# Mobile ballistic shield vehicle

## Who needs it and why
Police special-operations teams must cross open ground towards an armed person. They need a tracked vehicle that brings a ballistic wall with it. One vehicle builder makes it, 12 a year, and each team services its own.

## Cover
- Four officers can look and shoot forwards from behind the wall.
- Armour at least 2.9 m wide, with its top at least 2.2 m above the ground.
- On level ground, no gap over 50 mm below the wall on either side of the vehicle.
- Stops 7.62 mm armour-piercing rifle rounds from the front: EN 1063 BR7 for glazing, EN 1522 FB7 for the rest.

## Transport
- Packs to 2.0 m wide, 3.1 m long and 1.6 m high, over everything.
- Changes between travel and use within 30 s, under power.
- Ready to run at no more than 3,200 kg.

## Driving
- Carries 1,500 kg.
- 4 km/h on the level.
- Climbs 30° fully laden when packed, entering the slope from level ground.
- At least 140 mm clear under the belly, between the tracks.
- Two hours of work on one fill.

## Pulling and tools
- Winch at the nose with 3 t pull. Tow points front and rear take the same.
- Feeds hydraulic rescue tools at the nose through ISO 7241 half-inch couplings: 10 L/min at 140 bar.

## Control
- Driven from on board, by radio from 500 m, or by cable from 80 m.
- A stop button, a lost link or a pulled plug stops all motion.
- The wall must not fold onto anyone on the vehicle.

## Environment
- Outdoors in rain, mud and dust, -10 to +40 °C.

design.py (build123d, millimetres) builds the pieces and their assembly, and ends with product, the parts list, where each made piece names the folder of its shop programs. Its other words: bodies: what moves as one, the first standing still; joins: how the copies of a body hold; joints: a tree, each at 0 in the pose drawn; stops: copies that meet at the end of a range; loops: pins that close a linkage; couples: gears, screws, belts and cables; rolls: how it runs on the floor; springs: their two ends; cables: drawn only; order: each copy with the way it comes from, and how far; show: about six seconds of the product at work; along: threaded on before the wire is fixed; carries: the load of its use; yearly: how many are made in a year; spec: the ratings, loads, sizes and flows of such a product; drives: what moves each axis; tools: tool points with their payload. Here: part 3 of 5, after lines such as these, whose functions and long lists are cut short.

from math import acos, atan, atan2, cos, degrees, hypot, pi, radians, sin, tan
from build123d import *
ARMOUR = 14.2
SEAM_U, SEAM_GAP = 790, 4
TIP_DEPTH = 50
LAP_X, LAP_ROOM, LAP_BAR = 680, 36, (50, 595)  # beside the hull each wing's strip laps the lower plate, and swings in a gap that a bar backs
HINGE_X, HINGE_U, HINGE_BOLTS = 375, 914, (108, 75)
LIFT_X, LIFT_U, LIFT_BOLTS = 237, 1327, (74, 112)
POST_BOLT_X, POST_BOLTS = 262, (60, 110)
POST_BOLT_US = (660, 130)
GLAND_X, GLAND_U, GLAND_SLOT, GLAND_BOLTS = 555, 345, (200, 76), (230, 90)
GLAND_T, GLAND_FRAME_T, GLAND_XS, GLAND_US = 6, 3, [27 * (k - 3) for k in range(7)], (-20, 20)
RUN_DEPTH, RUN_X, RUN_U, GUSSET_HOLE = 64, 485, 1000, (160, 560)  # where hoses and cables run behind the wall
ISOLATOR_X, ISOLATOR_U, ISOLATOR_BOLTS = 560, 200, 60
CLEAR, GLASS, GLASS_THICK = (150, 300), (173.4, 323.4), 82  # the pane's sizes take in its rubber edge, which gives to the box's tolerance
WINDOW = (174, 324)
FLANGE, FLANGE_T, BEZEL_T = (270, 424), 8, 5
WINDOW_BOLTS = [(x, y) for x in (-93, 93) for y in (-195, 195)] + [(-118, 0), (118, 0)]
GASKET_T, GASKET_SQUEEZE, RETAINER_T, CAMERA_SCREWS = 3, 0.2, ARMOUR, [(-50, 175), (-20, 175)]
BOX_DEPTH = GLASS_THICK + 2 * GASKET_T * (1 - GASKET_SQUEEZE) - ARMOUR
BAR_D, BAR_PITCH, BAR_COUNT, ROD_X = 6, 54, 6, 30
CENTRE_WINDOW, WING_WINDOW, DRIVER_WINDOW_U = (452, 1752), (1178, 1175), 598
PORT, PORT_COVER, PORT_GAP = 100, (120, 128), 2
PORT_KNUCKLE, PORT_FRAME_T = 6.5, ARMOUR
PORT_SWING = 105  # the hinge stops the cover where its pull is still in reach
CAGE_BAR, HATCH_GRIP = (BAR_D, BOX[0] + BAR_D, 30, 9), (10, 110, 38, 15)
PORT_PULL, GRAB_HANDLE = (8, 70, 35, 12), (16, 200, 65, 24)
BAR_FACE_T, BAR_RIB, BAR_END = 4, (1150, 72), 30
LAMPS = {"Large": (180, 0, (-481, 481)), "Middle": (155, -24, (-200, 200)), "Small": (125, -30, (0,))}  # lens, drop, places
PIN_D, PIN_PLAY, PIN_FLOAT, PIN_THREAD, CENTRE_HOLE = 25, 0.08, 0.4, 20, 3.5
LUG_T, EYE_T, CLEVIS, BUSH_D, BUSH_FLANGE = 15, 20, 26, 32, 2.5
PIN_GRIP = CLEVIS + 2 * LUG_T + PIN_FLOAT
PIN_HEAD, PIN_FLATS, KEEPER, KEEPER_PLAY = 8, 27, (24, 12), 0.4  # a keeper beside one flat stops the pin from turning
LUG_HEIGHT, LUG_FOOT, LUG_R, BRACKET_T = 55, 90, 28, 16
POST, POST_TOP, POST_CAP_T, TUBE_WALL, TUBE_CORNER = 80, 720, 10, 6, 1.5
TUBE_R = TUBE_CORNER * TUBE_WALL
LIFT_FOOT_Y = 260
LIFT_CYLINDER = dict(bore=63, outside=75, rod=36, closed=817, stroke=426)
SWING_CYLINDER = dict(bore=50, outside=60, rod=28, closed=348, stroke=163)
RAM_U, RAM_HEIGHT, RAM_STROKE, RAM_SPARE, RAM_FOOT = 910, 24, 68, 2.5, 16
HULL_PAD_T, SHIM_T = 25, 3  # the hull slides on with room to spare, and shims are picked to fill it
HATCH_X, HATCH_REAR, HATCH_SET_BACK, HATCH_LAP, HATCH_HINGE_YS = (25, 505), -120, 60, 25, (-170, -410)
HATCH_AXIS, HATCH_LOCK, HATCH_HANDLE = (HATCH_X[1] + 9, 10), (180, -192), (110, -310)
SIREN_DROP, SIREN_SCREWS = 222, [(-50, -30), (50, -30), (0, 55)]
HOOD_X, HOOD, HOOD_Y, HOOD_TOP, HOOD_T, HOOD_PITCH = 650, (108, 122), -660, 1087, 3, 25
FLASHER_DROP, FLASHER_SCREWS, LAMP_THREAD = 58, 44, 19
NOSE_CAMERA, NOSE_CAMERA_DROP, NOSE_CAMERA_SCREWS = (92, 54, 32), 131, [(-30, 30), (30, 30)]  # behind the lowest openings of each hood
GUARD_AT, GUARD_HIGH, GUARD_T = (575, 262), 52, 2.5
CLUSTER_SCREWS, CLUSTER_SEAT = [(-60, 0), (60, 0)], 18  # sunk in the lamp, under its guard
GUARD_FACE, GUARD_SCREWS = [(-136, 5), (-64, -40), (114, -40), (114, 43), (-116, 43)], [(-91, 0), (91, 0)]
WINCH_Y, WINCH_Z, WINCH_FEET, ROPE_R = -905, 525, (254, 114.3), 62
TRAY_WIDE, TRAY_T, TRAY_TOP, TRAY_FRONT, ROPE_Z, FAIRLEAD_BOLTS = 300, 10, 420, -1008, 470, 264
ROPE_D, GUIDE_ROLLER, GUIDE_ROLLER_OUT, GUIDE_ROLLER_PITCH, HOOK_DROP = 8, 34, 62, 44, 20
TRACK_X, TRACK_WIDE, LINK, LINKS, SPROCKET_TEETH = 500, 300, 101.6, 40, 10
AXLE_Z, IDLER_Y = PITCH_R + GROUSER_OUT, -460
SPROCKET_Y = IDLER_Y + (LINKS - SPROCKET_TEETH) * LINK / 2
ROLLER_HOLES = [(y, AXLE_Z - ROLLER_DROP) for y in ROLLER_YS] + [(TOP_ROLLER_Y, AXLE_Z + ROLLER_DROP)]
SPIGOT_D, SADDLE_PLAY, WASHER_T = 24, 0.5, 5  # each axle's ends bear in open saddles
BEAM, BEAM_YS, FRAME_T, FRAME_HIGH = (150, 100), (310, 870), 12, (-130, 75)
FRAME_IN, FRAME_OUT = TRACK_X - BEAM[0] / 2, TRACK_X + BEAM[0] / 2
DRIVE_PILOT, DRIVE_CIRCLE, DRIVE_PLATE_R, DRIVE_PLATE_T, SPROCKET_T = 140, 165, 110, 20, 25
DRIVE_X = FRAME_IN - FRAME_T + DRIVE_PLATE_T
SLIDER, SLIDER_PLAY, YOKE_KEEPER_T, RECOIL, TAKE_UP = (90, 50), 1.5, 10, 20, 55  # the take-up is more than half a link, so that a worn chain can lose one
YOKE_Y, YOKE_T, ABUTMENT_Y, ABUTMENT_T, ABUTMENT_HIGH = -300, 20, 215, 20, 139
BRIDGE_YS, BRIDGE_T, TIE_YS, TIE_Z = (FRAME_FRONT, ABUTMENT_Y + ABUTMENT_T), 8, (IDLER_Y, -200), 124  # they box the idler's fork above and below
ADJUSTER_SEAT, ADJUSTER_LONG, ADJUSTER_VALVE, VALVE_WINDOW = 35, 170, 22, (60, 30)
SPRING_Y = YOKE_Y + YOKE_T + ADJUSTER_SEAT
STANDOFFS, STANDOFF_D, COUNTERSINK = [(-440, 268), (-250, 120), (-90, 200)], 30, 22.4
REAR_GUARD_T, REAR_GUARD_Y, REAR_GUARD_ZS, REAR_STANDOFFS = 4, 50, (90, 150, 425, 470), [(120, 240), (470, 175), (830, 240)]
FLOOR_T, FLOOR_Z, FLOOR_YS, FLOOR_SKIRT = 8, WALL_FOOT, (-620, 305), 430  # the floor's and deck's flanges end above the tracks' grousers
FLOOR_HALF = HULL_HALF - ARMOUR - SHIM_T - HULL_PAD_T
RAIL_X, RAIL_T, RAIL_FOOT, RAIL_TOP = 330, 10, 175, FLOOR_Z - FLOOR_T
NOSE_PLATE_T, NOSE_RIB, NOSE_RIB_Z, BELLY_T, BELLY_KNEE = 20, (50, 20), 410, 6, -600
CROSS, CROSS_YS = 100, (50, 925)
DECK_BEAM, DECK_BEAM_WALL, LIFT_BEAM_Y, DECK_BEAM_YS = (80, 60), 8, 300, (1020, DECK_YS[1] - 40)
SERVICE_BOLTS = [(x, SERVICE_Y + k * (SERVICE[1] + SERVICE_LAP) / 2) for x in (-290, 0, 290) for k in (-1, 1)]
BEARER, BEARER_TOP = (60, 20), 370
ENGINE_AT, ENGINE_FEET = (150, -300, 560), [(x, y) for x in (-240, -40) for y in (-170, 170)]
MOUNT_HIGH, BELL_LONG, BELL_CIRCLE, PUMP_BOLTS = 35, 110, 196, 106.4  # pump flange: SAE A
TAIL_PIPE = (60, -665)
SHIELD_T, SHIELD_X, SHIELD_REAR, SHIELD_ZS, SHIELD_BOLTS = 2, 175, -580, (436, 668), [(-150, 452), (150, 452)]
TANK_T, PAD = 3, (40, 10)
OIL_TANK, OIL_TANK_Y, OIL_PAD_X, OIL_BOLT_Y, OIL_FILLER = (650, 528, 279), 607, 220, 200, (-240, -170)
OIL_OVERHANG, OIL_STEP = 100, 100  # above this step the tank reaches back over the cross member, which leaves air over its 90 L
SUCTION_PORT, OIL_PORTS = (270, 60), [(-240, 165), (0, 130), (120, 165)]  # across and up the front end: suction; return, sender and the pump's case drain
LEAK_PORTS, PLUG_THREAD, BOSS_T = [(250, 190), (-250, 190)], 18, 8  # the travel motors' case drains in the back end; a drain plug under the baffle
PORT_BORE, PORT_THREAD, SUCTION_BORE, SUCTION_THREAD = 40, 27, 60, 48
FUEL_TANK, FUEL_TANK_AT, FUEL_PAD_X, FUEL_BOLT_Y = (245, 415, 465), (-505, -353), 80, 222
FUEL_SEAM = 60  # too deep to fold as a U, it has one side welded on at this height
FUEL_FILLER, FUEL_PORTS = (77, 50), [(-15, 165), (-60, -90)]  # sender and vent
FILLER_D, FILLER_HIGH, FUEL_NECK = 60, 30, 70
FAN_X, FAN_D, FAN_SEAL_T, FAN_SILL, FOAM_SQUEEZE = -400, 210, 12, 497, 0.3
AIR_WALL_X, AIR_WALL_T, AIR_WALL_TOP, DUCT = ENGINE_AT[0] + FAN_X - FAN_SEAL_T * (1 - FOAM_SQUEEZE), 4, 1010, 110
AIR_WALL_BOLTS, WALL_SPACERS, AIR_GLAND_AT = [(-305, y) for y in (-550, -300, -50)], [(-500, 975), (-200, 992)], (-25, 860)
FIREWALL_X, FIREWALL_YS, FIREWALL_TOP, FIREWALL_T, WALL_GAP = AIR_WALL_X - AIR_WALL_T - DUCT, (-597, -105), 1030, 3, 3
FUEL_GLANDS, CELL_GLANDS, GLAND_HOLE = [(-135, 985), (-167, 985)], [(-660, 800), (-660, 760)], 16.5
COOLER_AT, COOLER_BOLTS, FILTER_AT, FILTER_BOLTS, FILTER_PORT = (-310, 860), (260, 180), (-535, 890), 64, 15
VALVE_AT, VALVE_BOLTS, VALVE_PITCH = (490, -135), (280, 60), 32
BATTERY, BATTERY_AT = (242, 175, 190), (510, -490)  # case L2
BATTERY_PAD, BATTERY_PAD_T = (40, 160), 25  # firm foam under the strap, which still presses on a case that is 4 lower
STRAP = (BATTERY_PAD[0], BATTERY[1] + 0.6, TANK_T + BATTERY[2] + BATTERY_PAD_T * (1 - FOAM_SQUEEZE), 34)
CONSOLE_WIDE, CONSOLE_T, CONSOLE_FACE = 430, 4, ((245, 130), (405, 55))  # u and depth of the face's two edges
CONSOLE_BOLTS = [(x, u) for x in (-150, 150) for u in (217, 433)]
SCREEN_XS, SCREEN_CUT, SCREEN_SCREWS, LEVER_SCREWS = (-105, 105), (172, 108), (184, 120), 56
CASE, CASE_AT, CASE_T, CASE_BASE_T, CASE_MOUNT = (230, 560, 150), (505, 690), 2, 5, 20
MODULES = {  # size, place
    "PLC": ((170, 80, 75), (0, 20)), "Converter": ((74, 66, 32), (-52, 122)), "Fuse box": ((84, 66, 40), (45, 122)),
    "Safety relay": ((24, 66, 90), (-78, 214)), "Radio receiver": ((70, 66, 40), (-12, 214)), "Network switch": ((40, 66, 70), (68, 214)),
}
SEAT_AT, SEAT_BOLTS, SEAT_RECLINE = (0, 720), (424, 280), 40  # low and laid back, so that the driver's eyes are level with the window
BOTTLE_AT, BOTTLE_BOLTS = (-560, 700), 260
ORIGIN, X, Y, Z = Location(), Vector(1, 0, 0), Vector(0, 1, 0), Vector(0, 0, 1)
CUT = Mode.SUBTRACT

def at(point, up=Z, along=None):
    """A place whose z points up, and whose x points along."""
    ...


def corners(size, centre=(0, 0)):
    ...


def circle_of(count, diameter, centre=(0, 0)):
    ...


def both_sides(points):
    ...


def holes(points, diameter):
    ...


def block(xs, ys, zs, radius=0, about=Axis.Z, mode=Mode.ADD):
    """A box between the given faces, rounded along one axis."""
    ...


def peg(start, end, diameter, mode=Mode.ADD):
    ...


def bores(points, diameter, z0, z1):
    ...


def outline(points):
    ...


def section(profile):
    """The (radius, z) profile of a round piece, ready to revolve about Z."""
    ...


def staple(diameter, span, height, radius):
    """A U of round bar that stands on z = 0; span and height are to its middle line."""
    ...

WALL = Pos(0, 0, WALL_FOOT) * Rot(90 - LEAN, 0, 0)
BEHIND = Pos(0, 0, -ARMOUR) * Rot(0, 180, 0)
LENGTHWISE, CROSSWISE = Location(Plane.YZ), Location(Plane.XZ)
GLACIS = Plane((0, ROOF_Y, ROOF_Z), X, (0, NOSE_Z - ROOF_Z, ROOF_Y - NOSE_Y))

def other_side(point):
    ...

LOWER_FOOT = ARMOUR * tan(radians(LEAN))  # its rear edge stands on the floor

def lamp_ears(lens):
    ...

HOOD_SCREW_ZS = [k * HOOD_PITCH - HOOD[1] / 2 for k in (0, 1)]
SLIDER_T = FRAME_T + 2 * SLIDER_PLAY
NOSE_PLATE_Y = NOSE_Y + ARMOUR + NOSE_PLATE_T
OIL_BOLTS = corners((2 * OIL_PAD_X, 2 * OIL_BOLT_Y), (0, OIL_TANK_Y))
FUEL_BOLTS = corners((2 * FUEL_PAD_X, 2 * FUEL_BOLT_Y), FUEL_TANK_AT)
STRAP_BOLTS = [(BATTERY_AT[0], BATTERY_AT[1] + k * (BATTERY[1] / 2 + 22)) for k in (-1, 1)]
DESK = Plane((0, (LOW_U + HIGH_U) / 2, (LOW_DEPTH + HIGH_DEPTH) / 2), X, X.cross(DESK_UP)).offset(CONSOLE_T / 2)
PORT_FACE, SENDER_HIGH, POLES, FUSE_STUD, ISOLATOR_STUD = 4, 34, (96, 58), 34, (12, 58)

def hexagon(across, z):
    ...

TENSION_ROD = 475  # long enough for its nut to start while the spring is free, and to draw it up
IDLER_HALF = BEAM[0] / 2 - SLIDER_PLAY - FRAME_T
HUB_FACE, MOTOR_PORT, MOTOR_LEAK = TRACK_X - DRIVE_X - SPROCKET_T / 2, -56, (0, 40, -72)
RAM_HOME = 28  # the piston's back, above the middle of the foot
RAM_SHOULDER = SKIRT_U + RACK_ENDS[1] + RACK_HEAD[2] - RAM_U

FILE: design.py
def make_ram_rod():
    on_axis = lambda y: (0, y, RAM_HEIGHT)
    with BuildPart() as part:
        peg(on_axis(RAM_HOME), on_axis(RAM_HOME - 25), 31.9)
        peg(on_axis(RAM_HOME), on_axis(RAM_SHOULDER), 18)
        peg(on_axis(RAM_SHOULDER), on_axis(RAM_SHOULDER - 17), 12)
    return part.part


# ---- Bought: power unit. The engine's origin is on its crank at the drive face; the crank runs along x.
ENGINE_FOOT = BEARER_TOP + MOUNT_HIGH - ENGINE_AT[2]
EXHAUST = (-ENGINE_AT[0], -272, 40)
EXHAUST_BOLTS = [(EXHAUST[0], EXHAUST[2] + k * 84) for k in (-1, 1)]


def make_engine():
    with BuildPart() as part:
        block((-280, 0), (-140, 140), (ENGINE_FOOT + 5, 120), 35, Axis.X)
        block((-270, -10), (-192, 192), (ENGINE_FOOT, ENGINE_FOOT + 15), 15)
        for tilt, x in ((45, -150), (-45, -120)):
            with Locations(Pos(x, 0, 0) * Rot(tilt, 0, 0)):
                block((-52, 52), (-52, 52), (90, 280), 20)
                for z in range(175, 266, 15):
                    block((-78, 78), (-72, 72), (z, z + 6), 25)
                block((-62, 62), (-56, 56), (278, 312), 18)
        peg((FAN_X, 0, 0), (-279, 0, 0), 290)  # flywheel, fan and alternator
        peg((FAN_X, 0, 0), (FAN_X + 20, 0, 0), FAN_D, CUT)  # the fan's screen
        block((-385, -279), (-125, 125), (60, 180), 40, Axis.X)
        block((-230, -20), (-95, 95), (205, 305), 40)  # air cleaner
        block((-190, -90), (-30, 30), (110, 210))
        peg((-280, 170, -45), (-110, 170, -45), 78)  # starter
        peg((-70, 130, 20), (-70, 215, 20), 76)  # oil filter
        peg((EXHAUST[0], -130, EXHAUST[2]), (EXHAUST[0], EXHAUST[1] + 12, EXHAUST[2]), 48)
        block((EXHAUST[0] - 30, EXHAUST[0] + 30), (EXHAUST[1], EXHAUST[1] + 16), (EXHAUST[2] - 100, EXHAUST[2] + 100), 20, Axis.Y)
        peg((0, 0, 0), (62, 0, 0), 28.6)
        block((20, 62), (-3, 3), (10, 17))
        bores(ENGINE_FEET, 11, ENGINE_FOOT, ENGINE_FOOT + 15)
        for y, z in circle_of(4, BELL_CIRCLE):
            peg((0, y, z), (-25, y, z), 10, CUT)
        for x, z in EXHAUST_BOLTS:
            peg((x, EXHAUST[1], z), (x, EXHAUST[1] + 16, z), 8, CUT)
    return part.part


def make_engine_mount():
    with BuildPart() as part:
        revolve(section([(0, -17), (5, -17), (5, 0), (29, 0), (29, 4), (25, MOUNT_HIGH / 2), (29, MOUNT_HIGH - 4), (29, MOUNT_HIGH), (5, MOUNT_HIGH), (5, MOUNT_HIGH + 29), (0, MOUNT_HIGH + 29)]), Axis.Z)
    return part.part


def make_silencer():
    x, y, z = EXHAUST
    can, tail = TAIL_PIPE[1] - ENGINE_AT[1], TAIL_PIPE[0] - ENGINE_AT[0]
    with BuildPart() as part:
        peg((x - 150, can, z), (x + 150, can, z), 130)
        peg((x, can, z), (x, y - 8, z), 45)
        block((x - 30, x + 30), (y - 8, y), (z - 100, z + 100), 20, Axis.Y)
        peg((tail, can, z), (tail, can, RAIL_FOOT - ENGINE_AT[2]), 45)
        peg((tail, can, z), (tail, can, RAIL_FOOT - ENGINE_AT[2]), 41, CUT)
        for bx, bz in EXHAUST_BOLTS:
            peg((bx, y, bz), (bx, y - 8, bz), 9, CUT)
    return part.part


def make_coupling():
    with BuildPart() as part:
        revolve(section([(14.3, 18), (32, 18), (32, 50), (29, 50), (29, 72), (32, 72), (32, 98), (9.5, 98), (9.5, 70), (0, 70), (0, 63), (14.3, 63)]), Axis.Z)
        block((-3, 3), (10, 17.2), (18, 63), mode=CUT)
        block((-2.4, 2.4), (6, 11.8), (70, 98), mode=CUT)
    return part.part


def make_bell_housing():
    with BuildPart() as part:
        revolve(section([(74, 0), (110, 0), (110, 12), (82, 12), (68, BELL_LONG), (82.55 / 2, BELL_LONG), (82.55 / 2, BELL_LONG - 18), (62, BELL_LONG - 18)]), Axis.Z)
        bores(circle_of(4, BELL_CIRCLE), 11, 0, 12)
        bores(both_sides([(PUMP_BOLTS / 2, 0)]), 10, BELL_LONG - 18, BELL_LONG)
    return part.part


PUMP_PORT_ZS, PUMP_LEAK = (55, 135, 210), (54, 25, 50)


def make_pump():
    with BuildPart() as part:
        with BuildSketch():
            SlotOverall(132, 50)
            Circle(50)
        extrude(amount=14)
        peg((0, 0, -6), (0, 0, 0), 82.5)
        peg((0, 0, -36), (0, 0, 0), 19)
        block((-2.4, 2.4), (6, 11.6), (-36, -14))
        block((-40, 40), (-48, 48), (14, 245), 14)
        block((-44, 44), (-60, 60), (14, 175), 24)  # the piston pumps and their torque limiter
        for z in PUMP_PORT_ZS:
            peg((0, 44, z), (0, 66, z), 26)
        peg((0, -44, 38), (0, -66, 38), 46)
        peg(PUMP_LEAK, Vector(PUMP_LEAK) - X * 20, 20)  # case drain
        bores(both_sides([(PUMP_BOLTS / 2, 0)]), 11, 0, 14)
    return part.part


VALVE_XS, VALVE_TOP, VALVE_END = [(k - 3.5) * VALVE_PITCH for k in range(8)], 140, 152
VALVE_FEEDS = [k * VALVE_PITCH for k in (-4, -3, -1)]  # one from each pump


def make_valve_bank():
    with BuildPart() as part:
        block((-VALVE_END, VALVE_END), (-42, 42), (0, 12), 6)
        block((-VALVE_END, VALVE_END), (-18, 18), (12, VALVE_TOP - 15), 4)
        for x in VALVE_XS:
            block((x - 15, x + 15), (-42, 42), (12, VALVE_TOP - 15), 3)
            peg((x, -92, 55), (x, 92, 55), 29)  # solenoids
            for y in (-24, 24):
                peg((x, y, VALVE_TOP - 15), (x, y, VALVE_TOP), 20)
        for x in VALVE_FEEDS:
            peg((x, 0, VALVE_TOP - 15), (x, 0, VALVE_TOP), 20)
        bores(corners(VALVE_BOLTS), 9, 0, 12)
    return part.part


def make_oil_cooler():
    with BuildPart() as part:
        block((-145, 145), (-105, 105), (0, 45), 8)
        bores([(0, 0)], 186, 0, 40)
        peg((0, 0, 8), (0, 0, 45), 70)
        with PolarLocations(60, 7):
            block((-28, 30), (-12, 12), (16, 19))
        block((-120, 120), (-100, 100), (45, 95))
        for x in (-132, 132):
            block((x - 13, x + 13), (-105, 105), (45, 100), 6)
        for k in range(-6, 7):
            block((-115, 115), (15 * k - 4, 15 * k + 4), (55, 95), mode=CUT)
        bores(corners(COOLER_BOLTS), 8, 0, 18)
    return part.part


def make_return_filter():
    with BuildPart() as part:
        block((-45, 45), (-20, 35), (0, 95), 6)
        peg((0, -20, 52), (0, -135, 52), 92)
        bores(both_sides([(FILTER_BOLTS / 2, 0)]), 8, 0, 18)
    return part.part


def filler_neck(high):
    r = FILLER_D / 2
    with BuildPart() as part:
        revolve(section([(r - 4, 0), (r + 6, 0), (r + 6, 4), (r, 4), (r, high), (r - 4, high)]), Axis.Z)
    return part.part


def make_filler_neck():
    return filler_neck(FILLER_HIGH)


def make_fuel_neck():
    return filler_neck(FUEL_NECK)


def make_drain_boss():
    with BuildPart() as part:
        revolve(section([(PLUG_THREAD / 2, 0), (20, 0), (20, BOSS_T), (PLUG_THREAD / 2, BOSS_T)]), Axis.Z)
    return part.part


def make_drain_plug():
    with BuildPart() as part:
        revolve(section([(0, -BOSS_T), (PLUG_THREAD / 2, -BOSS_T), (PLUG_THREAD / 2, 0), (11.5, 0), (11.5, 4), (0, 4)]), Axis.Z)
        extrude(hexagon(8, -3), amount=7, mode=CUT)
    return part.part


def make_filler_cap():
    r = FILLER_D / 2
    with BuildPart() as part:
        revolve(section([(r, -14), (r + 8, -14), (r + 8, 8), (r + 2, 12), (0, 12), (0, 0), (r, 0)]), Axis.Z)
        bores(circle_of(8, 2 * r + 26), 14, -14, 12)
    return part.part


def tank_port(thread, hole):
    bore, seat = thread / 2, hole / 2 - 0.25
    with BuildPart() as part:
        revolve(section([(bore, -16), (seat, -16), (seat, 0), (seat + 5, 0), (seat + 5, PORT_FACE), (bore, PORT_FACE)]), Axis.Z)
    return part.part


def make_tank_port():
    return tank_port(PORT_THREAD, PORT_BORE)


def make_suction_port():
    return tank_port(SUCTION_THREAD, SUCTION_BORE)


def make_tank_sender(reach):
    with BuildPart() as part:
        revolve(section([(0, -reach), (7, -reach), (7, -14), (PORT_THREAD / 2, -14), (PORT_THREAD / 2, 0), (14, 0), (14, SENDER_HIGH), (0, SENDER_HIGH)]), Axis.Z)
        extrude(hexagon(32, 0), amount=12)
    return part.part


def make_oil_sender():
    return make_tank_sender(90)


def make_fuel_sender():
    return make_tank_sender(FUEL_TANK[2] - 10)


def make_vent_valve():
    return make_tank_sender(25)


def hose_tail(thread, bore, across):
    r = thread / 2
    with BuildPart() as part:
        revolve(section([(bore / 2, -14), (r, -14), (r, 0), (r + 1, 0), (r + 1, SENDER_HIGH), (bore / 2, SENDER_HIGH)]), Axis.Z)
        extrude(hexagon(across, 0), amount=10)
        bores([(0, 0)], bore, 0, 10)
    return part.part


def make_hose_tail():
    return hose_tail(PORT_THREAD, 20, 32)


def make_leak_tail():
    return hose_tail(PORT_THREAD, 10, 32)


def make_suction_tail():
    return hose_tail(SUCTION_THREAD, 38, 55)


COUPLING_STUD = 52  # through armour and nose plate, with thread to spare for the hose's nut


def make_quick_coupling():
    with BuildPart() as part:
        revolve(section([(6, -COUPLING_STUD), (10, -COUPLING_STUD), (10, 0), (14, 0), (14, 30), (19, 30), (19, 62), (15, 66), (10, 66), (10, 40), (6, 40)]), Axis.Z)
        extrude(hexagon(32, 0), amount=12)
        bores([(0, 0)], 12, 0, 12)
    return part.part


def make_extinguisher():
    with BuildPart() as part:
        block((-40, 40), (-150, 150), (0, 6), 10)
        revolve(section([(0, 6), (70, 6), (70, 330), (60, 365), (35, 385), (18, 390), (18, 440), (0, 440)]), Axis.Z)
        peg((0, -45, 420), (0, 30, 420), 24)
        bores([(0, k * BOTTLE_BOLTS / 2) for k in (-1, 1)], 9, 0, 6)
    return part.part


def make_seat():
    with BuildPart() as part:
        block((-SEAT_BOLTS[0] / 2 - 15, SEAT_BOLTS[0] / 2 + 15), (-170, 170), (0, 6), 15)
        block((-150, 150), (-160, 130), (6, 40), 20)
        with Locations(Pos(0, 130, 2) * Rot(-10, 0, 0)):
            block((-195, 195), (-400, 0), (0, 50), 20, Axis.X)
        with Locations(Pos(0, 125, 35) * Rot(-SEAT_RECLINE, 0, 0)):
            block((-195, 195), (-35, 35), (0, 620), 30, Axis.X)
        bores(corners(SEAT_BOLTS), 9, 0, 6)
    return part.part


# ---- Bought: winch
WINCH_FOOT = TRAY_TOP - WINCH_Z


def make_winch_frame():
    with BuildPart() as part:
        for side in (-1, 1):
            block(sorted((side * 112, side * 142)), (-80, 80), (WINCH_FOOT, 84), 16, Axis.X)
            peg((side * 112, 0, 0), (side * 136, 0, 0), 50.1, CUT)
        for y in (-64, 64):
            peg((-112, y, 68), (112, y, 68), 14)
        peg((-142, 0, 0), (-280, 0, 0), 120)  # motor
        peg((-280, 0, 0), (-292, 0, 0), 124)
        peg((142, 0, 0), (235, 0, 0), 138)  # planetary gearbox and brake
        peg((235, 0, 0), (258, 0, 0), 112)
        peg((195, 0, 60), (195, 0, 88), 22)  # free-spool clutch
        bores(corners(WINCH_FEET), 10, WINCH_FOOT, WINCH_FOOT + 24)
    return part.part


def make_winch_drum():
    turns = [p for k in range(26) for p in ((ROPE_R + 1, 104 - 8 * k), (ROPE_R + 4, 101.5 - 8 * k), (ROPE_R + 4, 98.5 - 8 * k))]
    with BuildPart() as part:
        revolve(section([(0, 135.7), (25, 135.7), (25, 111), (76, 111), (76, 104), *turns, (ROPE_R + 1, -104), (76, -104), (76, -111), (25, -111), (25, -135.7), (0, -135.7)]), Axis.Z)
    return part.part


def make_winch_contactor():
    with BuildPart() as part:
        block((-276, -146), (-46, 46), (50, 155), 10, Axis.X)
        peg((-142, 0, 0), (-280, 0, 0), 120, CUT)
        peg((-215, -5, 155), (-215, -5, 172), 50)  # socket of the hand control
    return part.part


def make_fairlead():
    with BuildPart() as part:
        block((-146, 146), (-30, 30), (0, 6), 8)
        block((-118, 118), (-62, 58), (0, 6))
        for side in (-1, 1):
            block(sorted((side * 112, side * 118)), (-62, 58), (0, 84), 8, Axis.X)
            for y in (-62, 52):
                block(sorted((side * 72, side * 118)), (y, y + 6), (6, 46))
            peg((side * 92, -56, 26), (side * 92, 52, 26), GUIDE_ROLLER)
            for reach, diameter in ((112, GUIDE_ROLLER), (124, 14)):
                peg(*[(k * reach, side * GUIDE_ROLLER_PITCH / 2, GUIDE_ROLLER_OUT) for k in (-1, 1)], diameter)
        block((-85, 85), (-17, 17), (0, 6), 10, mode=CUT)
        bores(both_sides([(FAIRLEAD_BOLTS / 2, 0)]), 11, 0, 6)
    return part.part

def make_hook():
    with BuildPart() as part:
        with BuildSketch(Plane.XZ):
            with Locations((0, -56)):
                Circle(40)
            with Locations((0, -15)):
                Circle(15)
            holes([(0, -13)], 12)
            holes([(-2, -54)], 40)
            Polygon((-2, -54), (-12, -37), (-30, -22), (-50, -44), align=None, mode=CUT)
        extrude(amount=10, both=True)
    return part.part


# ---- Bought: glass, hinges and fittings
def make_glass():
    with BuildPart() as part:
        block((-GLASS[0] / 2, GLASS[0] / 2), (-GLASS[1] / 2, GLASS[1] / 2), (0, GLASS_THICK), 4)
    return part.part


def make_port_hinge_leaf():
    swung = [(Pos(0, PORT_KNUCKLE) * Rot(0, 0, PORT_SWING) * Pos(y, 4 - PORT_KNUCKLE)).position for y in (8, 16)]
    with BuildPart() as part:
        block((-58, 58), (-36, -7.5), (0, 4))
        for x0, x1 in ((-58, -20.2), (20.2, 58)):
            peg((x0, 0, PORT_KNUCKLE), (x1, 0, PORT_KNUCKLE), 12)
            block((x0, x1), (-8, -3), (1, 4))
        peg((-30, 0, PORT_KNUCKLE), (30, 0, PORT_KNUCKLE), 6)
        for x in (-58, 48):  # the flap's stops
            extrude(Plane.YZ.offset(x) * outline([(-20, 2), (-2, 2), *swung]), amount=10)
    return part.part


def make_port_hinge_flap():
    with BuildPart() as part:
        block((-58, 58), (7.5, 36), (0, 4))
        peg((-20, 0, PORT_KNUCKLE), (20, 0, PORT_KNUCKLE), 12)
        block((-20, 20), (3, 8), (1, 4))
        peg((-30, 0, PORT_KNUCKLE), (30, 0, PORT_KNUCKLE), 6.1, CUT)
    return part.part


def make_hatch_hinge_base():
    with BuildPart() as part:
        for y0, y1 in ((-40, -15.2), (15.2, 40)):
            peg((0, y0, 0), (0, y1, 0), 16)
            block((-5, 5), (y0, y1), (-HATCH_AXIS[1], -5))
        peg((0, -20, 0), (0, 20, 0), 8)
    return part.part


def make_hatch_hinge_eye():
    with BuildPart() as part:
        peg((0, -15, 0), (0, 15, 0), 16)
        block((HATCH_X[1] - HATCH_AXIS[0], -5), (-15, 15), (-3, 4))
        peg((0, -20, 0), (0, 20, 0), 8.1, CUT)
    return part.part


def make_grab_handle():
    with BuildPart() as part:
        add(staple(*GRAB_HANDLE))
        for x in (-GRAB_HANDLE[1] / 2, GRAB_HANDLE[1] / 2):
            peg((x, 0, 0), (x, 0, 4), 38)
    return part.part


def make_lashing_ring():
    with BuildPart() as part:
        with Locations((0, 0, 5.5)):
            Torus(27, 5)
        block((-16, 16), (18, 40), (0, 11), 3)
    return part.part


# ---- Bought: electrics
def lamp_bowl(lens):
    r = lens / 2
    with BuildPart() as part:
        with BuildSketch(Plane.XZ):
            with BuildLine():
                Polyline((r - 4, 0), (r + 5, 0), (r + 5, -4), (r - 1, -4))
                ThreePointArc((r - 1, -4), (0.72 * r, -40), (0.25 * r, -60))
                Polyline((0.25 * r, -60), (0, -60), (0, -22), (9, -26), (12, -57), (0.25 * r, -57))
                ThreePointArc((0.25 * r, -57), (0.72 * r - 2, -37), (r - 4, 0))
            make_face()
        revolve(axis=Axis.Z)
        with BuildSketch():
            with Locations(*lamp_ears(lens)):
                SlotOverall(28, 14, rotation=45)
            holes(lamp_ears(lens), 4.5)
        extrude(amount=-4)
    return part.part


def lamp_lens(lens):
    r = lens / 2
    with BuildPart() as part:
        with BuildSketch(Plane.XZ):
            with BuildLine():
                Polyline((0, 8), (0, 0), (r, 0), (r, BAR_FACE_T))
                TangentArc((0, 8), (r, BAR_FACE_T), tangent=(1, 0))
            make_face()
        revolve(axis=Axis.Z)
    return part.part


def make_lamp(size):
    return lamp_bowl(LAMPS[size][0])


def make_lens(size):
    return lamp_lens(LAMPS[size][0])


HOOD_AT = Vector(HOOD_X, HOOD_Y, HOOD_TOP)
FLASHER_FEET = [GLACIS.from_local_coords((HOOD_X, k * FLASHER_SCREWS / 2 - FLASHER_DROP, 0)) - HOOD_AT for k in (-1, 1)]
NOSE_CAMERA_ZS = (HOOD_T - HOOD[1], HOOD_T - HOOD[1] + NOSE_CAMERA[2])


def make_flasher():
    with BuildPart() as part:
        block((-46, 46), (HOOD_T, 150), (NOSE_CAMERA_ZS[1] + 3, -10))
        split(bisect_by=Plane(FLASHER_FEET[0], z_dir=GLACIS.z_dir))
        for foot in FLASHER_FEET:
            peg(foot, foot + GLACIS.z_dir * LAMP_THREAD, 6, CUT)
        for z in HOOD_SCREW_ZS:
            peg((0, HOOD_T, z), (0, HOOD_T + 11, z), 4, CUT)
    return part.part


CLUSTER_HIGH = GUARD_HIGH - GUARD_T


def make_led_cluster():
    with BuildPart() as part:
        with BuildSketch():
            SlotOverall(200, 62)
        extrude(amount=CLUSTER_HIGH)
        bores(CLUSTER_SCREWS, 6.6, 0, CLUSTER_SEAT)
        bores(CLUSTER_SCREWS, 11, CLUSTER_SEAT, CLUSTER_HIGH)
        bores(GUARD_SCREWS, 4, CLUSTER_HIGH - 11, CLUSTER_HIGH)
    return part.part


def make_siren():
    with BuildPart() as part:
        revolve(section([(0, 0), (84, 0), (86, 4), (86, 22), (80, 26), (80, 34), (86, 38), (86, 64), (82, 68), (76, 68), (74, 60), (14, 62), (10, 68), (0, 69)]), Axis.Z)
        bores(SIREN_SCREWS, 6, 0, LAMP_THREAD)
    return part.part


def make_camera():
    with BuildPart() as part:
        block((-60, -10), (145, 185), (-4, 0), 4)
        block((-60, -10), (105, 155), (-80, -4), 12)
        peg((-35, 126, -4), (-35, 126, 4), 30)
        bores(CAMERA_SCREWS, 5.5, -4, 0)
    return part.part


def make_nose_camera():
    (wide, deep, _), low = NOSE_CAMERA, NOSE_CAMERA_ZS[0]
    with BuildPart() as part:
        block((-wide / 2, wide / 2), (2 * HOOD_T + 1, deep), NOSE_CAMERA_ZS, 4)
        for x in (-24, 24):  # lens and infrared lamp
            peg(*[(x, y, -HOOD[1] / 2 - 1.5 * HOOD_PITCH) for y in (1, 10)], 16)
        bores(NOSE_CAMERA_SCREWS, 4, low, low + 11)
    return part.part


def make_battery():
    long, wide, high = BATTERY
    with BuildPart() as part:
        Box(*BATTERY, align=(Align.CENTER, Align.CENTER, Align.MIN))
        fillet(part.edges(), 4)
        for side in (-1, 1):
            block(sorted((side * 70, side * long)), (30, wide), (high - 22, high), mode=CUT)
            peg((side * POLES[0], POLES[1], high - 22), (side * POLES[0], POLES[1], high - 2), 19)
    return part.part


def make_main_fuse():
    with BuildPart() as part:
        revolve(section([(9.5, -16), (15, -16), (15, 4), (0, 4), (0, 0), (9.5, 0)]), Axis.Z)  # clamps on the pole
        block((-13, 13), (-13, 13), (4, 24), 3)
        peg((0, 0, 24), (0, 0, FUSE_STUD), 8)
    return part.part


def make_feed_fuse():
    with BuildPart() as part:
        block((-9, 9), (-9, 52), (-4, 12), 3)
        bores([(0, 0)], 10, -4, 0)  # clamps on the isolator's stud
    return part.part


def make_isolator():
    with BuildPart() as part:
        block((-40, 40), (-22, 22), (0, 5), 10)
        peg((0, 0, 5), (0, 0, 40), 44)
        for x in (-ISOLATOR_STUD[0], ISOLATOR_STUD[0]):
            peg((x, 0, 40), (x, 0, ISOLATOR_STUD[1]), 10)
        peg((0, 0, 0), (0, 0, -30), 24)
        block((-4, 4), (-11, 11), (-62, -30), 3, Axis.X)
        bores(both_sides([(ISOLATOR_BOLTS / 2, 0)]), 6.6, 0, 5)
    return part.part


def make_screen():
    with BuildPart() as part:
        block((-98, 98), (-66, 66), (0, 5), 6)
        block((-77, 77), (-43, 43), (4, 5), mode=CUT)
        block((-85, 85), (-53, 53), (-32, 0), 4)
        bores(corners(SCREEN_SCREWS), 4.5, 0, 5)
    return part.part


def desk_unit(knob):
    with BuildPart() as part:
        revolve(section([(0, -45), (19, -45), (19, 0), (35, 0), (35, 5), *knob]), Axis.Z)
        bores([(0, k * LEVER_SCREWS / 2) for k in (-1, 1)], 4.5, 0, 5)
    return part.part


def make_joystick():
    return desk_unit([(20, 5), (16, 18), (6, 32), (6, 55), (14, 62), (16, 85), (10, 95), (0, 96)])


def make_stop_button():
    return desk_unit([(13, 5), (13, 22), (20, 24), (20, 32), (14, 37), (0, 38)])


def make_push_button():
    return desk_unit([(17, 5), (17, 18), (13, 18), (13, 16), (0, 16)])


def make_key_switch():
    return desk_unit([(15, 5), (14, 16), (4, 16), (4, 24), (10, 27), (10, 40), (0, 42)])


def make_module(name):
    (long, wide, high), _ = MODULES[name]
    with BuildPart() as part:
        block((-long / 2, long / 2), (-wide / 2, wide / 2), (0, high), 3)
        for side in (-1, 1):
            block((-long / 2, long / 2), sorted((side * (wide / 2 - 12), side * wide)), (0.7 * high, high), mode=CUT)  # terminal steps
        block((-8, 8), (-wide / 2 - 12, wide / 2 + 12), (0, 3), 3)
        bores([(0, k * (wide / 2 + 6)) for k in (-1, 1)], 4.5, 0, 3)
    return part.part


def make_case_mount():
    with BuildPart() as part:
        revolve(section([(0, -8), (3, -8), (3, 0), (12.5, 0), (12.5, CASE_MOUNT), (3, CASE_MOUNT), (3, CASE_MOUNT - 9), (0, CASE_MOUNT - 9)]), Axis.Z)
    return part.part


# ---- Where every copy stands, what it is joined to, and the order in which it goes in.
# Screws from M8 up are class 10.9, and all are set with thread-locker. Lugs and barrels are welded on a mandrel that keeps each hinge in line.
places, bodies, joins, order = {}, {"frame": []}, [], []
joints, stops, loops, couples, springs, drives = [], [], [], [], [], []
SIDES = {"left": 1, "right": -1}


class Bench:
    """One stage of assembly: the body that it builds, the frame that its sizes are given in, and the side of the vehicle."""

    def __init__(self, body, base=ORIGIN, side=1, steps=order):
        self.body, self.base, self.side, self.steps = body, base, side, steps

    def within(self, base=ORIGIN, body=None, side=None):
        return Bench(body or self.body, self.base * base, side or self.side, self.steps)

    def centred(self, base):
        """For a set that is the same on both sides."""
        return Bench(self.body, self.place(base), 1, self.steps)

    def point(self, *point):
        x, y, z = (self.base * Pos(*point)).position
        return [round(self.side * x, 4), round(y, 4), round(z, 4)]

    def way(self, *way):
        x, y, z = ((self.base * Pos(*way)).position - self.base.position).normalized()
        return [round(self.side * x, 7), round(y, 7), round(z, 7)]

    def axis(self, *way):
        return [self.side * v for v in self.way(*way)]

    def place(self, where, flat=None, even=X):
        """On the right side a plate of thickness flat is turned over; another piece is turned about its own plane of symmetry."""
        plane = Plane(self.base * where)
        if self.side > 0:
            return plane.location
        if flat is not None:
            return at(other_side(plane.origin + plane.z_dir * flat), -other_side(plane.z_dir), other_side(plane.x_dir))
        return at(other_side(plane.origin), other_side(plane.z_dir), other_side(plane.x_dir) * (-1 if even == X else 1))

    def copies(self, piece, wheres, body=None, **turn):
        first = len(places.setdefault(piece, []))
        places[piece] += [self.place(where, **turn) for where in wheres]
        names = [f"{piece}-{first + k + 1}" for k in range(len(wheres))]
        bodies.setdefault(body or self.body, []).extend(names)
        return names

    def step(self, names, way=None, travel=60):
        if isinstance(way, list):
            self.steps.append({"put": list(names), "path": [[v * move.length for v in self.way(move)] for move in way]})
        else:
            self.steps.append({"put": list(names), **({"from": self.way(way), "travel": travel} if way else {})})

    def put(self, piece, *wheres, way=None, travel=60, to=(), by="weld", **turn):
        names = self.copies(piece, wheres, **turn)
        joins.extend([name, other, by] for name in names for other in to)
        self.step(names, way, travel)
        return names

    def unit(self, where, *parts, way=None, travel=60, **turn):
        """A bought unit; each of its parts is a piece and the body that it moves with."""
        names = [self.copies(piece, [where], body, **turn)[0] for piece, body in parts]
        self.step(names, way, travel)
        return names

    def screw(self, piece, points, z, face=ORIGIN, travel=45):
        """Fasteners that bear on a face at height z, and come from above it."""
        return self.put(piece, *[face * Pos(x, y, z) for x, y in points], way=Plane(face).z_dir, travel=travel)

    def aside(self, base=ORIGIN, body=None):
        return Bench(body or self.body, self.base * base, self.side, [])

    def bring(self, name, group, way, travel):
        name = f"{name} {group.steps[0]['put'][0].rpartition(' ')[2].rpartition('-')[2] or 1}"
        self.steps.append({"group": name, "steps": group.steps})
        self.step(["@" + name], way, travel)

    def joint(self, name, kind, on, point, way, moves=None, **more):
        joints.append({"name": name, "type": kind, "on": on, "moves": moves or name, "at": self.point(point), "axis": (self.way if kind == "slide" else self.axis)(way), **more})


UNDER = Rot(180, 0, 0)


def lengthwise(x, y=0, z=0):
    return Pos(x, y, z) * LENGTHWISE


def clevis(bench, piece, centre, axis, along, to, head=1, gap=CLEVIS, thick=LUG_T, flats=PIN_FLATS, way=-Z, eye=None):
    """A pair of lugs about an eye, with a keeper on the side where the pin's head lies."""
    lugs = [bench.put(piece, at(centre + axis * offset, axis, along), way=way, to=to, flat=thick)[0] for offset in (-gap / 2 - thick, gap / 2)]
    beside_flat = (centre if eye is None else eye) + axis * head * (gap / 2 + thick) + along.cross(axis) * (flats / 2 + KEEPER_PLAY)
    bench.put("Pin keeper", at(beside_flat, axis * head, along * head), way=axis * head, travel=20, to=[lugs[head > 0]])
    return lugs


def bushes(bench, piece, centre, axis, long, to):
    for side in (1, -1):
        bench.put(piece, at(centre + axis * side * long / 2, axis * side), way=axis * side, travel=30, to=to, by="press")


def pin(bench, centre, axis, along, piece="Hinge pin", span=CLEVIS + 2 * LUG_T, grip=PIN_GRIP, thread=PIN_THREAD, onward=()):
    """A pin and its nut; onward is their further way out, where they lie deep."""
    head = centre + axis * span / 2
    bench.put(piece, at(head, axis, along), way=[axis * (grip + 1.5 * thread + 2), *onward])
    bench.put(f"Lock nut M{thread}", at(head - axis * grip, -axis), way=[-axis * 32, *onward])


def cylinder(bench, name, kind, foot_body, rod_body, foot, eye, axis, way):
    """A pinned cylinder: its barrel swings on foot_body, and its rod closes the loop to rod_body."""
    run = (eye - foot).normalized()
    barrel = bench.copies(f"{kind} barrel", [at(foot, run, axis)], f"{name} barrel")
    rod = bench.copies(f"{kind} rod", [at(eye, run, axis)], f"{name} rod")
    bench.step(barrel + rod, way, 120)
    size = {"Lift": LIFT_CYLINDER, "Swing": SWING_CYLINDER}[kind]
    home = size["closed"] - (eye - foot).length
    bench.joint(f"{name} barrel", "hinge", foot_body, foot, axis)
    bench.joint(f"{name} rod", "slide", f"{name} barrel", eye, run, range=[round(home, 2), round(home + size["stroke"], 2)])
    loops.append({"between": [f"{name} rod", rod_body], "at": bench.point(eye), "axis": bench.axis(axis)})
    return barrel + rod


def viewport(bench, where, camera=False):
    window = bench.centred(where)
    box = window.aside()
    flange = box.put("Window flange", ORIGIN)
    middle = (BOX_DEPTH + FLANGE_T) / 2
    sides = box.put("Window side", *[at((k * WINDOW[0] / 2, 0, middle), X * k, Y) for k in (1, -1)], way=Z, to=flange)
    ends = box.put("Window end", *[at((0, k * WINDOW[1] / 2, middle), Y * k, X) for k in (1, -1)], way=Z, travel=80, to=flange + sides)
    bezel = box.put("Window bezel", Pos(0, 0, BOX_DEPTH), way=Z, to=sides + ends)
    rod_z = BOX_DEPTH + BEZEL_T + BAR_D / 2
    rods = box.put("Cage rod", *[at((k * ROD_X, 0, rod_z), Y) for k in (1, -1)], way=Z, to=bezel)
    box.put("Cage bar", *[Pos(0, (k - (BAR_COUNT - 1) / 2) * BAR_PITCH, rod_z + BAR_D - CAGE_BAR[2]) for k in range(BAR_COUNT)], way=Z, to=sides + rods)
    window.bring("viewport", box, Z, 60)
    glass_z = (BOX_DEPTH - ARMOUR - GLASS_THICK) / 2
    window.put("Window gasket", Pos(0, 0, BOX_DEPTH - GASKET_T), way=-Z, travel=110)
    window.put("Glass", Pos(0, 0, glass_z), way=-Z, travel=110)
    window.put("Window gasket", Pos(0, 0, -ARMOUR), way=-Z)
    window.put("Glass retainer", Pos(0, 0, -ARMOUR - RETAINER_T), way=-Z)
    window.screw("Bolt M10x35", WINDOW_BOLTS, FLANGE_T)
    if camera:
        window.put("Camera", Pos(0, 0, -ARMOUR - RETAINER_T), way=-Z)
        window.screw("Screw M5x12", [(x, -y) for x, y in CAMERA_SCREWS], ARMOUR + RETAINER_T + 4, UNDER)


def gun_port(bench, name, hinge, wall):
    port = bench.centred(Pos(*hinge))
    middle = PORT_COVER[1] / 2 + 1
    port.put("Port frame", Pos(0, middle, -ARMOUR - PORT_FRAME_T), way=-Z, to=wall)
    flap = port.aside(body=name)
    cover = flap.put("Port cover", Pos(0, middle, -ARMOUR))
    flap.put("Port pull", Pos(0, middle, 0) * BEHIND, way=-Z, to=cover)
    port.bring("port cover", flap, Z, 80)
    leaves = port.unit(ORIGIN, ("Port hinge leaf", bench.body), ("Port hinge flap", name), way=Z)
    joins.extend([[leaves[0], wall[0], "weld"], [leaves[1], cover[0], "weld"]])
    port.joint(name, "hinge", bench.body, Vector(0, 0, PORT_KNUCKLE), X, range=[0, PORT_SWING], holds_by=leaves)
    stops.append({"joint": name, "at": PORT_SWING, "between": leaves})


def tank(kind, size, base, ends, pad_x, neck, filler):
    bench = shop.aside(base)
    shell = bench.put(f"{kind} tank shell", ORIGIN)
    plates = [bench.put(piece, Pos(0, y, 0) * CROSSWISE, way=Z, travel=size[2] + 10, to=shell)[0] for piece, y in ends]
    bench.put(f"{kind} tank pad", *[Pos(k * pad_x, 0, -PAD[1]) for k in (1, -1)], way=-Z, to=shell)
    lid = bench.put(f"{kind} tank lid", Pos(0, 0, size[2] - TANK_T), way=Z, to=shell + plates[-2:])
    bench.put(neck, Pos(*filler, size[2]), way=Z, to=lid)
    return bench, shell + plates + lid


def glands(bench, points, face, thickness, piece="Cable gland"):
    """Through a sheet whose outside is the face, each with its nut."""
    bench.screw(piece, points, 0, face)
    bench.screw("Gland nut", [(x, -y) for x, y in points], thickness, face * UNDER, travel=15)


def gland_plate(bench, face, screw):
    bench.put("Gland plate", face, way=Plane(face).z_dir)
    bench.put("Gland frame", face * Pos(0, 0, GLAND_T), way=Plane(face).z_dir)
    bench.screw(screw, corners(GLAND_BOLTS), GLAND_T + GLAND_FRAME_T, face)


# Chassis weldment
shop = Bench("frame")
belly = shop.put("Belly plate", ORIGIN)
cross = shop.put("Cross member", *[lengthwise(0, y, RAIL_FOOT + CROSS / 2) for y in CROSS_YS], way=Z, to=belly)
rails = shop.put("Chassis rail", lengthwise(RAIL_X), lengthwise(-RAIL_X - RAIL_T), way=Z, travel=320, to=belly + cross)
nose_plate = shop.put("Nose plate", Pos(0, NOSE_PLATE_Y, 0) * CROSSWISE, way=-Y, to=rails + belly)
shop.put("Nose rib", Pos(0, NOSE_PLATE_Y + NOSE_RIB[0] / 2, NOSE_RIB_Z), way=Z, travel=80, to=rails + nose_plate)
shop.put("Engine bearer", *[Pos(0, ENGINE_AT[1] + y, BEARER_TOP - BEARER[1]) for _, y in ENGINE_FEET[:2]], way=Z, travel=140, to=rails)
lift_beam, _, bumper = (shop.put(piece, lengthwise(0, y, RAIL_TOP - DECK_BEAM[1] / 2), way=Z, travel=80, to=rails)
                        for piece, y in zip(("Lift beam", "Deck beam", "Bumper"), (LIFT_BEAM_Y, *DECK_BEAM_YS)))
shop.put("Tow eye", at((-EYE_T / 2, DECK_BEAM_YS[1], RAIL_TOP - DECK_BEAM[1] - 55), X, -Y), way=-Z, to=bumper)
for side in SIDES.values():
    frame = shop.within(side=side).aside()
    inner = frame.put("Frame plate", lengthwise(FRAME_IN - FRAME_T), flat=FRAME_T)
    tail = frame.put("Drive plate", lengthwise(FRAME_IN - FRAME_T, SPROCKET_Y, AXLE_Z), way=Y, to=inner, flat=DRIVE_PLATE_T)
    beam = frame.put("Track beam", at((TRACK_X, BEAM_YS[0], AXLE_Z), Y, X), way=X, to=inner + tail)
    beam += frame.put("Spring abutment", at((TRACK_X, ABUTMENT_Y, AXLE_Z), Y, X), way=X, to=inner)
    frame.put("Spring pilot", at((TRACK_X, ABUTMENT_Y, AXLE_Z), -Y), way=-Y, to=beam[-1:])
    beam += frame.put("Frame tie", Pos(TRACK_X, 0, TIE_Z), way=X, to=inner)
    outer = frame.put("Frame plate", lengthwise(FRAME_OUT), way=X, to=beam, flat=FRAME_T)
    for piece, points in (("Guard standoff", STANDOFFS), ("Rear standoff", REAR_STANDOFFS)):
        frame.put(piece, *[lengthwise(FRAME_OUT + FRAME_T, y, z) for y, z in points], way=X, to=outer)
    frame.put("Frame bridge", Pos(TRACK_X, 0, AXLE_Z + FRAME_HIGH[1]), way=Z, to=inner + outer)
    shop.within(side=side).bring("track frame", frame, X, 100)
    joins.extend([plate, member, "weld"] for plate, member in zip(inner + tail, cross))
pan = shop.aside()
floor = pan.put("Hull floor", ORIGIN)
for side in SIDES.values():
    pan.within(side=side).put("Hull pad", lengthwise(FLOOR_HALF), way=X, to=floor, flat=HULL_PAD_T)
firewall = pan.put("Firewall", ORIGIN, way=Z, to=floor)
pan.put("Intake baffle", Pos(0, FIREWALL_YS[1] + ARMOUR, 0) * CROSSWISE, way=Y + Z, to=floor + firewall)
shop.bring("floor", pan, Z, 100)
joins += [[floor[0], member, "weld"] for member in rails + lift_beam]
LIFT_FOOT, TIP_AXIS = Vector(LIFT_X, LIFT_FOOT_Y, FLOOR_Z + LUG_HEIGHT), Vector(HINGE_X, SEAM_U, -TIP_DEPTH)
for side in SIDES.values():
    half = shop.within(side=side)
    clevis(half, "Cylinder lug", LIFT_FOOT, X, Y, floor, head=-1, way=Z)
    post = half.aside(WALL)
    tube = post.put("Post", at((HINGE_X, 0, -ARMOUR - POST / 2), Y, X))
    cap = post.put("Post cap", at((HINGE_X, POST_TOP, -ARMOUR - POST / 2), Y, X), way=Y, to=tube)
    eye = post.put("Post eye", at(TIP_AXIS - X * EYE_T / 2, X, -Z), way=Y, to=cap, flat=EYE_T)
    post.put("Post pad", *[Pos(POST_BOLT_X, u, -ARMOUR - BRACKET_T) for u in POST_BOLT_US], way=-X, to=tube, flat=BRACKET_T)
    half.bring("post", post, Z, 100)
    joins.append([tube[0], floor[0], "weld"])
    half.put("Post gusset", lengthwise(HINGE_X - POST / 2 + TUBE_R), way=Y + Z, to=tube + floor, flat=RAIL_T)
    bushes(half.within(WALL), "Hinge bush", TIP_AXIS, X, EYE_T, eye)

# Running gear
wheels = []
for name, side in SIDES.items():
    half = shop.within(side=side)
    idlers = {}
    for k, (y, z) in enumerate(ROLLER_HOLES, 1):
        roller = f"{name} roller {k}"
        way = Z if z > AXLE_Z else -Z
        idlers[roller] = half.unit(lengthwise(TRACK_X, y, z), ("Roller shell", roller), ("Roller axle", "frame"), way=[Z * 40, Y * 160, X * 250] if z > AXLE_Z else way, travel=120)[0]
        half.put("Roller shim", at((FRAME_IN, y, z), X, X.cross(way)), way=way)  # picked to suit the welded frame
        half.joint(roller, "hinge", "frame", Vector(TRACK_X, y, z), X * side)
    for face, points in ((lengthwise(FRAME_OUT + FRAME_T), ROLLER_HOLES), (lengthwise(FRAME_IN - FRAME_T) * UNDER, [(y, -z) for y, z in ROLLER_HOLES])):
        half.screw("Thick washer", points, 0, face)
        half.screw("Bolt M12x30", points, WASHER_T, face)
    yoke = half.aside(Pos(TRACK_X, 0, AXLE_Z), f"{name} yoke")
    bar = yoke.put("Yoke bar", at((0, YOKE_Y, 0), Y, X))
    for k in (1, -1):
        layers, inward = [bar], IDLER_HALF
        for piece, thick in (("Yoke arm", FRAME_T), ("Yoke slider", SLIDER_T), ("Yoke keeper", YOKE_KEEPER_T)):
            layers.append(yoke.put(piece, lengthwise(k * (inward + thick / 2) - thick / 2, IDLER_Y), way=X * k, to=layers[-1], flat=thick))
            inward += thick
    slider, rod_y = layers[2], YOKE_Y + YOKE_T + ADJUSTER_LONG
    yoke.unit(at((0, YOKE_Y + YOKE_T, 0), Y, X), ("Adjuster piston", None), ("Adjuster barrel", None), way=Y, even=Y)
    yoke.put("Tension rod", at((0, rod_y - 28 + TENSION_ROD, 0), Y), way=Y)
    yoke.put("Nut M20", at((0, rod_y, 0), Y), way=Y, travel=TENSION_ROD)
    idlers[f"{name} idler"] = yoke.unit(lengthwise(0, IDLER_Y), ("Idler wheel", f"{name} idler"), ("Idler axle", yoke.body), way=-Y, travel=230)[0]
    for k in (1, -1):
        yoke.put("Bolt M12x50", at((k * inward, IDLER_Y, 0), X * k), way=X * k)
    spring = yoke.put("Recoil spring", at((0, SPRING_Y, 0), Y), way=Y, travel=TENSION_ROD + ADJUSTER_LONG)
    half.bring("idler", yoke, -Y, 940)
    nut = half.within(body=yoke.body).put("Lock nut M20", at((TRACK_X, ABUTMENT_Y + ABUTMENT_T, AXLE_Z), Y), way=Y, travel=100)  # preloads the spring, before the chain goes on
    half.joint(f"{name} recoil", "slide", "frame", Vector(TRACK_X, IDLER_Y, AXLE_Z), Y, yoke.body, range=[0, RECOIL])
    half.joint(f"{name} idler", "hinge", yoke.body, Vector(TRACK_X, IDLER_Y, AXLE_Z), X * side)
    number = 1 + (side < 0)
    stops += [{"joint": f"{name} recoil", "at": 0, "between": [nut[0], f"Spring abutment-{number}"]}, {"joint": f"{name} recoil", "at": RECOIL, "between": [slider[0], f"Frame plate-{2 * number - 1}"]}]
    springs.append({"copy": spring[0], "from": [yoke.body, yoke.point(0, SPRING_Y, 0)], "to": ["frame", yoke.point(0, ABUTMENT_Y, 0)]})
    drive = half.aside(lengthwise(DRIVE_X, SPROCKET_Y, AXLE_Z), f"{name} sprocket")
    motor = drive.unit(ORIGIN, ("Drive motor", "frame"), ("Drive hub", drive.body))
    sprocket = drive.put("Sprocket", Pos(0, 0, HUB_FACE), way=Z, travel=130, flat=SPROCKET_T)
    drive.screw("Screw M10x40", circle_of(8, DRIVE_CIRCLE), HUB_FACE + SPROCKET_T, travel=100)
    half.bring("travel drive", drive, X, 370)
    half.screw("Screw M10x35", circle_of(8, DRIVE_CIRCLE), DRIVE_PLATE_T, drive.base * UNDER, travel=120)
    half.joint(f"{name} track", "hinge", "frame", Vector(TRACK_X, SPROCKET_Y, AXLE_Z), X * side, drive.body)
    track = half.copies("Track", [lengthwise(TRACK_X, SPROCKET_Y, AXLE_Z)], flat=0)
    order.append({"put": track, "in_place": "threaded"})
    couples += [{"follows": wheel, "drive": f"{name} track", "between": [shell, sprocket[0]], "belt": track[0]} for wheel, shell in idlers.items()]
    drives.append({"joint": f"{name} track", "by": motor, "rated": 2200, "peak": 2650, "speed": 394, "brake": True})  # at 18 cc with 185 and 225 bar; 4 km/h at 11 cc
    wheels.append([f"{name} track", sprocket[0]])

# Tanks, power unit, valves and battery
oil, (shell, _, front_end, back_end, _) = tank("Oil", OIL_TANK, Pos(0, OIL_TANK_Y, RAIL_FOOT + PAD[1]),
    [("Oil tank baffle", 0), ("Oil tank front", 2 * TANK_T - OIL_TANK[1] / 2), ("Oil tank back", OIL_TANK[1] / 2 - TANK_T)], OIL_PAD_X, "Filler neck", OIL_FILLER)
oil_ports = [at((x, TANK_T - OIL_TANK[1] / 2, z), -Y) for x, z in (SUCTION_PORT, *OIL_PORTS)]
leak_ports = [at((x, OIL_TANK[1] / 2 - TANK_T + OIL_OVERHANG, z), Y) for x, z in LEAK_PORTS]
oil.put("Suction port", oil_ports[0], way=-Y, to=[front_end])
oil.put("Tank port", *oil_ports[1:], way=-Y, to=[front_end])
oil.put("Tank port", *leak_ports, way=Y, to=[back_end])
oil.put("Drain boss", UNDER, way=-Z, to=[shell])
oil.put("Filler cap", Pos(*OIL_FILLER, OIL_TANK[2] + FILLER_HIGH), way=Z)
shop.bring("oil tank", oil, Z, 320)
shop.screw("Bolt M8x14", [(x, -y) for x, y in OIL_BOLTS], BELLY_T - RAIL_FOOT, UNDER)
shop.screw("Drain plug", [(0, 0)], BOSS_T, oil.base * UNDER)
for piece, port in zip(("Suction tail", "Hose tail", "Oil sender", "Leak tail"), oil_ports):
    shop.put(piece, oil.base * port * Pos(0, 0, PORT_FACE), way=[-Y * 110, -Z * 400])
shop.put("Leak tail", *[oil.base * port * Pos(0, 0, PORT_FACE) for port in leak_ports], way=Y)
shop.put("Belly cover", Pos(0, 0, RAIL_FOOT - 2 * BELLY_T), way=-Z)
shop.screw("Bolt M8x12", [(x, -y) for x, y in SERVICE_BOLTS], 2 * BELLY_T - RAIL_FOOT, UNDER)
fuel, (*sheets, lid) = tank("Fuel", FUEL_TANK, Pos(*FUEL_TANK_AT, FLOOR_Z + PAD[1]),
    [("Fuel tank end", 2 * TANK_T - FUEL_TANK[1] / 2), ("Fuel tank end", FUEL_TANK[1] / 2 - TANK_T)], FUEL_PAD_X, "Fuel neck", FUEL_FILLER)
fuel.put("Fuel tank side", lengthwise(-FUEL_TANK[0] / 2, 0, (FUEL_SEAM + FUEL_TANK[2] - TANK_T) / 2), way=-X, to=[*sheets, lid])
fuel.put("Fuel cap", Pos(*FUEL_FILLER, FUEL_TANK[2] + FUEL_NECK), way=Z)  # just under the right hatch; a spill runs off the floor's edge to the ground
fuel.put("Tank port", *[Pos(*port, FUEL_TANK[2]) for port in FUEL_PORTS], way=Z, to=[lid])
for piece, port in zip(("Fuel sender", "Vent valve"), FUEL_PORTS):
    fuel.screw(piece, [port], FUEL_TANK[2] + PORT_FACE, travel=FUEL_TANK[2])
shop.bring("fuel tank", fuel, Z, 600)
shop.screw("Bolt M8x20", FUEL_BOLTS, FLOOR_Z + PAD[1])
FUEL_SIDE, ENGINE_SIDE = lengthwise(FIREWALL_X - FIREWALL_T) * UNDER, lengthwise(AIR_WALL_X)
glands(shop, [(y, -z) for y, z in FUEL_GLANDS], FUEL_SIDE, FIREWALL_T)
shop.put("Heat shield", ORIGIN, way=Z)
shop.put("Bolt M8x12", *[at((x, NOSE_PLATE_Y + SHIELD_T, z), Y) for x, z in SHIELD_BOLTS], way=Y)
ENGINE, CRANK = Pos(ENGINE_AT), Pos(ENGINE_AT) * LENGTHWISE
shop.screw("Engine mount", ENGINE_FEET, ENGINE_FOOT - MOUNT_HIGH, ENGINE)
power = shop.aside()
engine = power.put("Engine", ENGINE)
power.put("Coupling", CRANK, way=X, to=engine, by="press")
power.put("Bell housing", CRANK, way=X, travel=110)
power.screw("Bolt M10x30", circle_of(4, BELL_CIRCLE), 12, CRANK)
power.put("Pump", CRANK * Pos(0, 0, BELL_LONG), way=X)
power.screw("Screw M10x30", both_sides([(PUMP_BOLTS / 2, 0)]), BELL_LONG + 14, CRANK)
power.put("Fan seal", ENGINE * lengthwise(FAN_X - FAN_SEAL_T), way=-X, to=engine, by="glue")
power.put("Silencer", ENGINE, way=-Y)
power.screw("Bolt M8x20", EXHAUST_BOLTS, 8 - EXHAUST[1], ENGINE * CROSSWISE)
shop.bring("power unit", power, Z, 400)
for feet, aside in ((ENGINE_FEET[:2], -X * 75), (ENGINE_FEET[2:], X * 75)):
    shop.put("Lock nut M10", *[ENGINE * Pos(*foot, ENGINE_FOOT + 15) for foot in feet], way=[Z * 20, aside, Z * 500])
air = shop.aside()
air.put("Air wall", ORIGIN)
for piece, spot, bolts in (("Oil cooler", COOLER_AT, corners(COOLER_BOLTS)), ("Return filter", FILTER_AT, both_sides([(FILTER_BOLTS / 2, 0)]))):
    air.put(piece, ENGINE_SIDE * Pos(*spot), way=X)
    air.screw("Bolt M8x14", bolts, AIR_WALL_T, ENGINE_SIDE * Pos(*spot) * UNDER)
glands(air, FUEL_GLANDS, ENGINE_SIDE, AIR_WALL_T)
gland_plate(air, ENGINE_SIDE * Pos(*AIR_GLAND_AT) * Rot(0, 0, 90), "Screw M6x16")
shop.bring("air wall", air, [-X * 10, Z * 600], None)
shop.screw("Bolt M8x12", AIR_WALL_BOLTS, FLOOR_Z + AIR_WALL_T)
shop.put("Wall spacer", *[lengthwise(FIREWALL_X, *spot) for spot in WALL_SPACERS], way=Z)
shop.screw("Bolt M8x130", WALL_SPACERS, 0, ENGINE_SIDE, travel=140)
shop.screw("Lock nut M8", [(y, -z) for y, z in WALL_SPACERS], 0, FUEL_SIDE, travel=20)
shop.put("Valve bank", Pos(*VALVE_AT, FLOOR_Z), way=Z, travel=200)
shop.screw("Bolt M8x20", corners(VALVE_BOLTS, VALVE_AT), FLOOR_Z + 12)
shop.put("Battery tray", Pos(*BATTERY_AT, FLOOR_Z), way=Z, to=floor)
battery = shop.put("Battery", Pos(*BATTERY_AT, FLOOR_Z + TANK_T), way=Z)
hold_down = shop.aside(Pos(*BATTERY_AT, FLOOR_Z))
strap = hold_down.put("Battery strap", ORIGIN)
hold_down.put("Battery pad", Pos(0, 0, STRAP[2] - BATTERY_PAD_T), way=-Z, travel=220, to=strap, by="glue")
shop.bring("battery strap", hold_down, Z, 210)
shop.screw("Bolt M8x20", STRAP_BOLTS, FLOOR_Z + TANK_T)
shop.put("Main fuse", Pos(BATTERY_AT[0] + POLES[0], BATTERY_AT[1] + POLES[1], FLOOR_Z + TANK_T + BATTERY[2] - 2), way=Z, to=battery, by="clamp")

# Lower centre plate with the driving window and the console
bulkhead = shop.aside(WALL)
lower = bulkhead.put("Lower centre plate", Pos(0, 0, -ARMOUR))
bulkhead.put("Hose guide", *[Pos(k * (RUN_X + 55), 610) * BEHIND * Rot(0, 0, 90) for k in (1, -1)], way=-Z, to=lower)
for side in SIDES.values():
    bulkhead.within(side=side).put("Lap bar", at((LAP_X - 2, LOWER_FOOT, 0), -X, Z), way=Z, to=lower, flat=ARMOUR)

viewport(bulkhead, Pos(0, DRIVER_WINDOW_U, 0) * Rot(0, 0, 90))
console = bulkhead.aside(BEHIND)
console.put("Console", ORIGIN)
desk = console.within(Location(DESK))
for piece, x in zip(("Touch panel", "Camera screen"), SCREEN_XS):
    desk.put(piece, Pos(x, 0), way=Z)
    desk.screw("Screw M4x10", corners(SCREEN_SCREWS, (x, 0)), 5)
bulkhead.bring("console", console, -Z, 60)
bulkhead.screw("Bolt M8x14", CONSOLE_BOLTS, CONSOLE_T, BEHIND)
for x, u in both_sides([(GLAND_X, GLAND_U)]):
    gland_plate(bulkhead, BEHIND * Pos(x, u), "Screw M6x20")
isolator = bulkhead.put("Isolator", Pos(ISOLATOR_X, ISOLATOR_U), way=Z, travel=80)
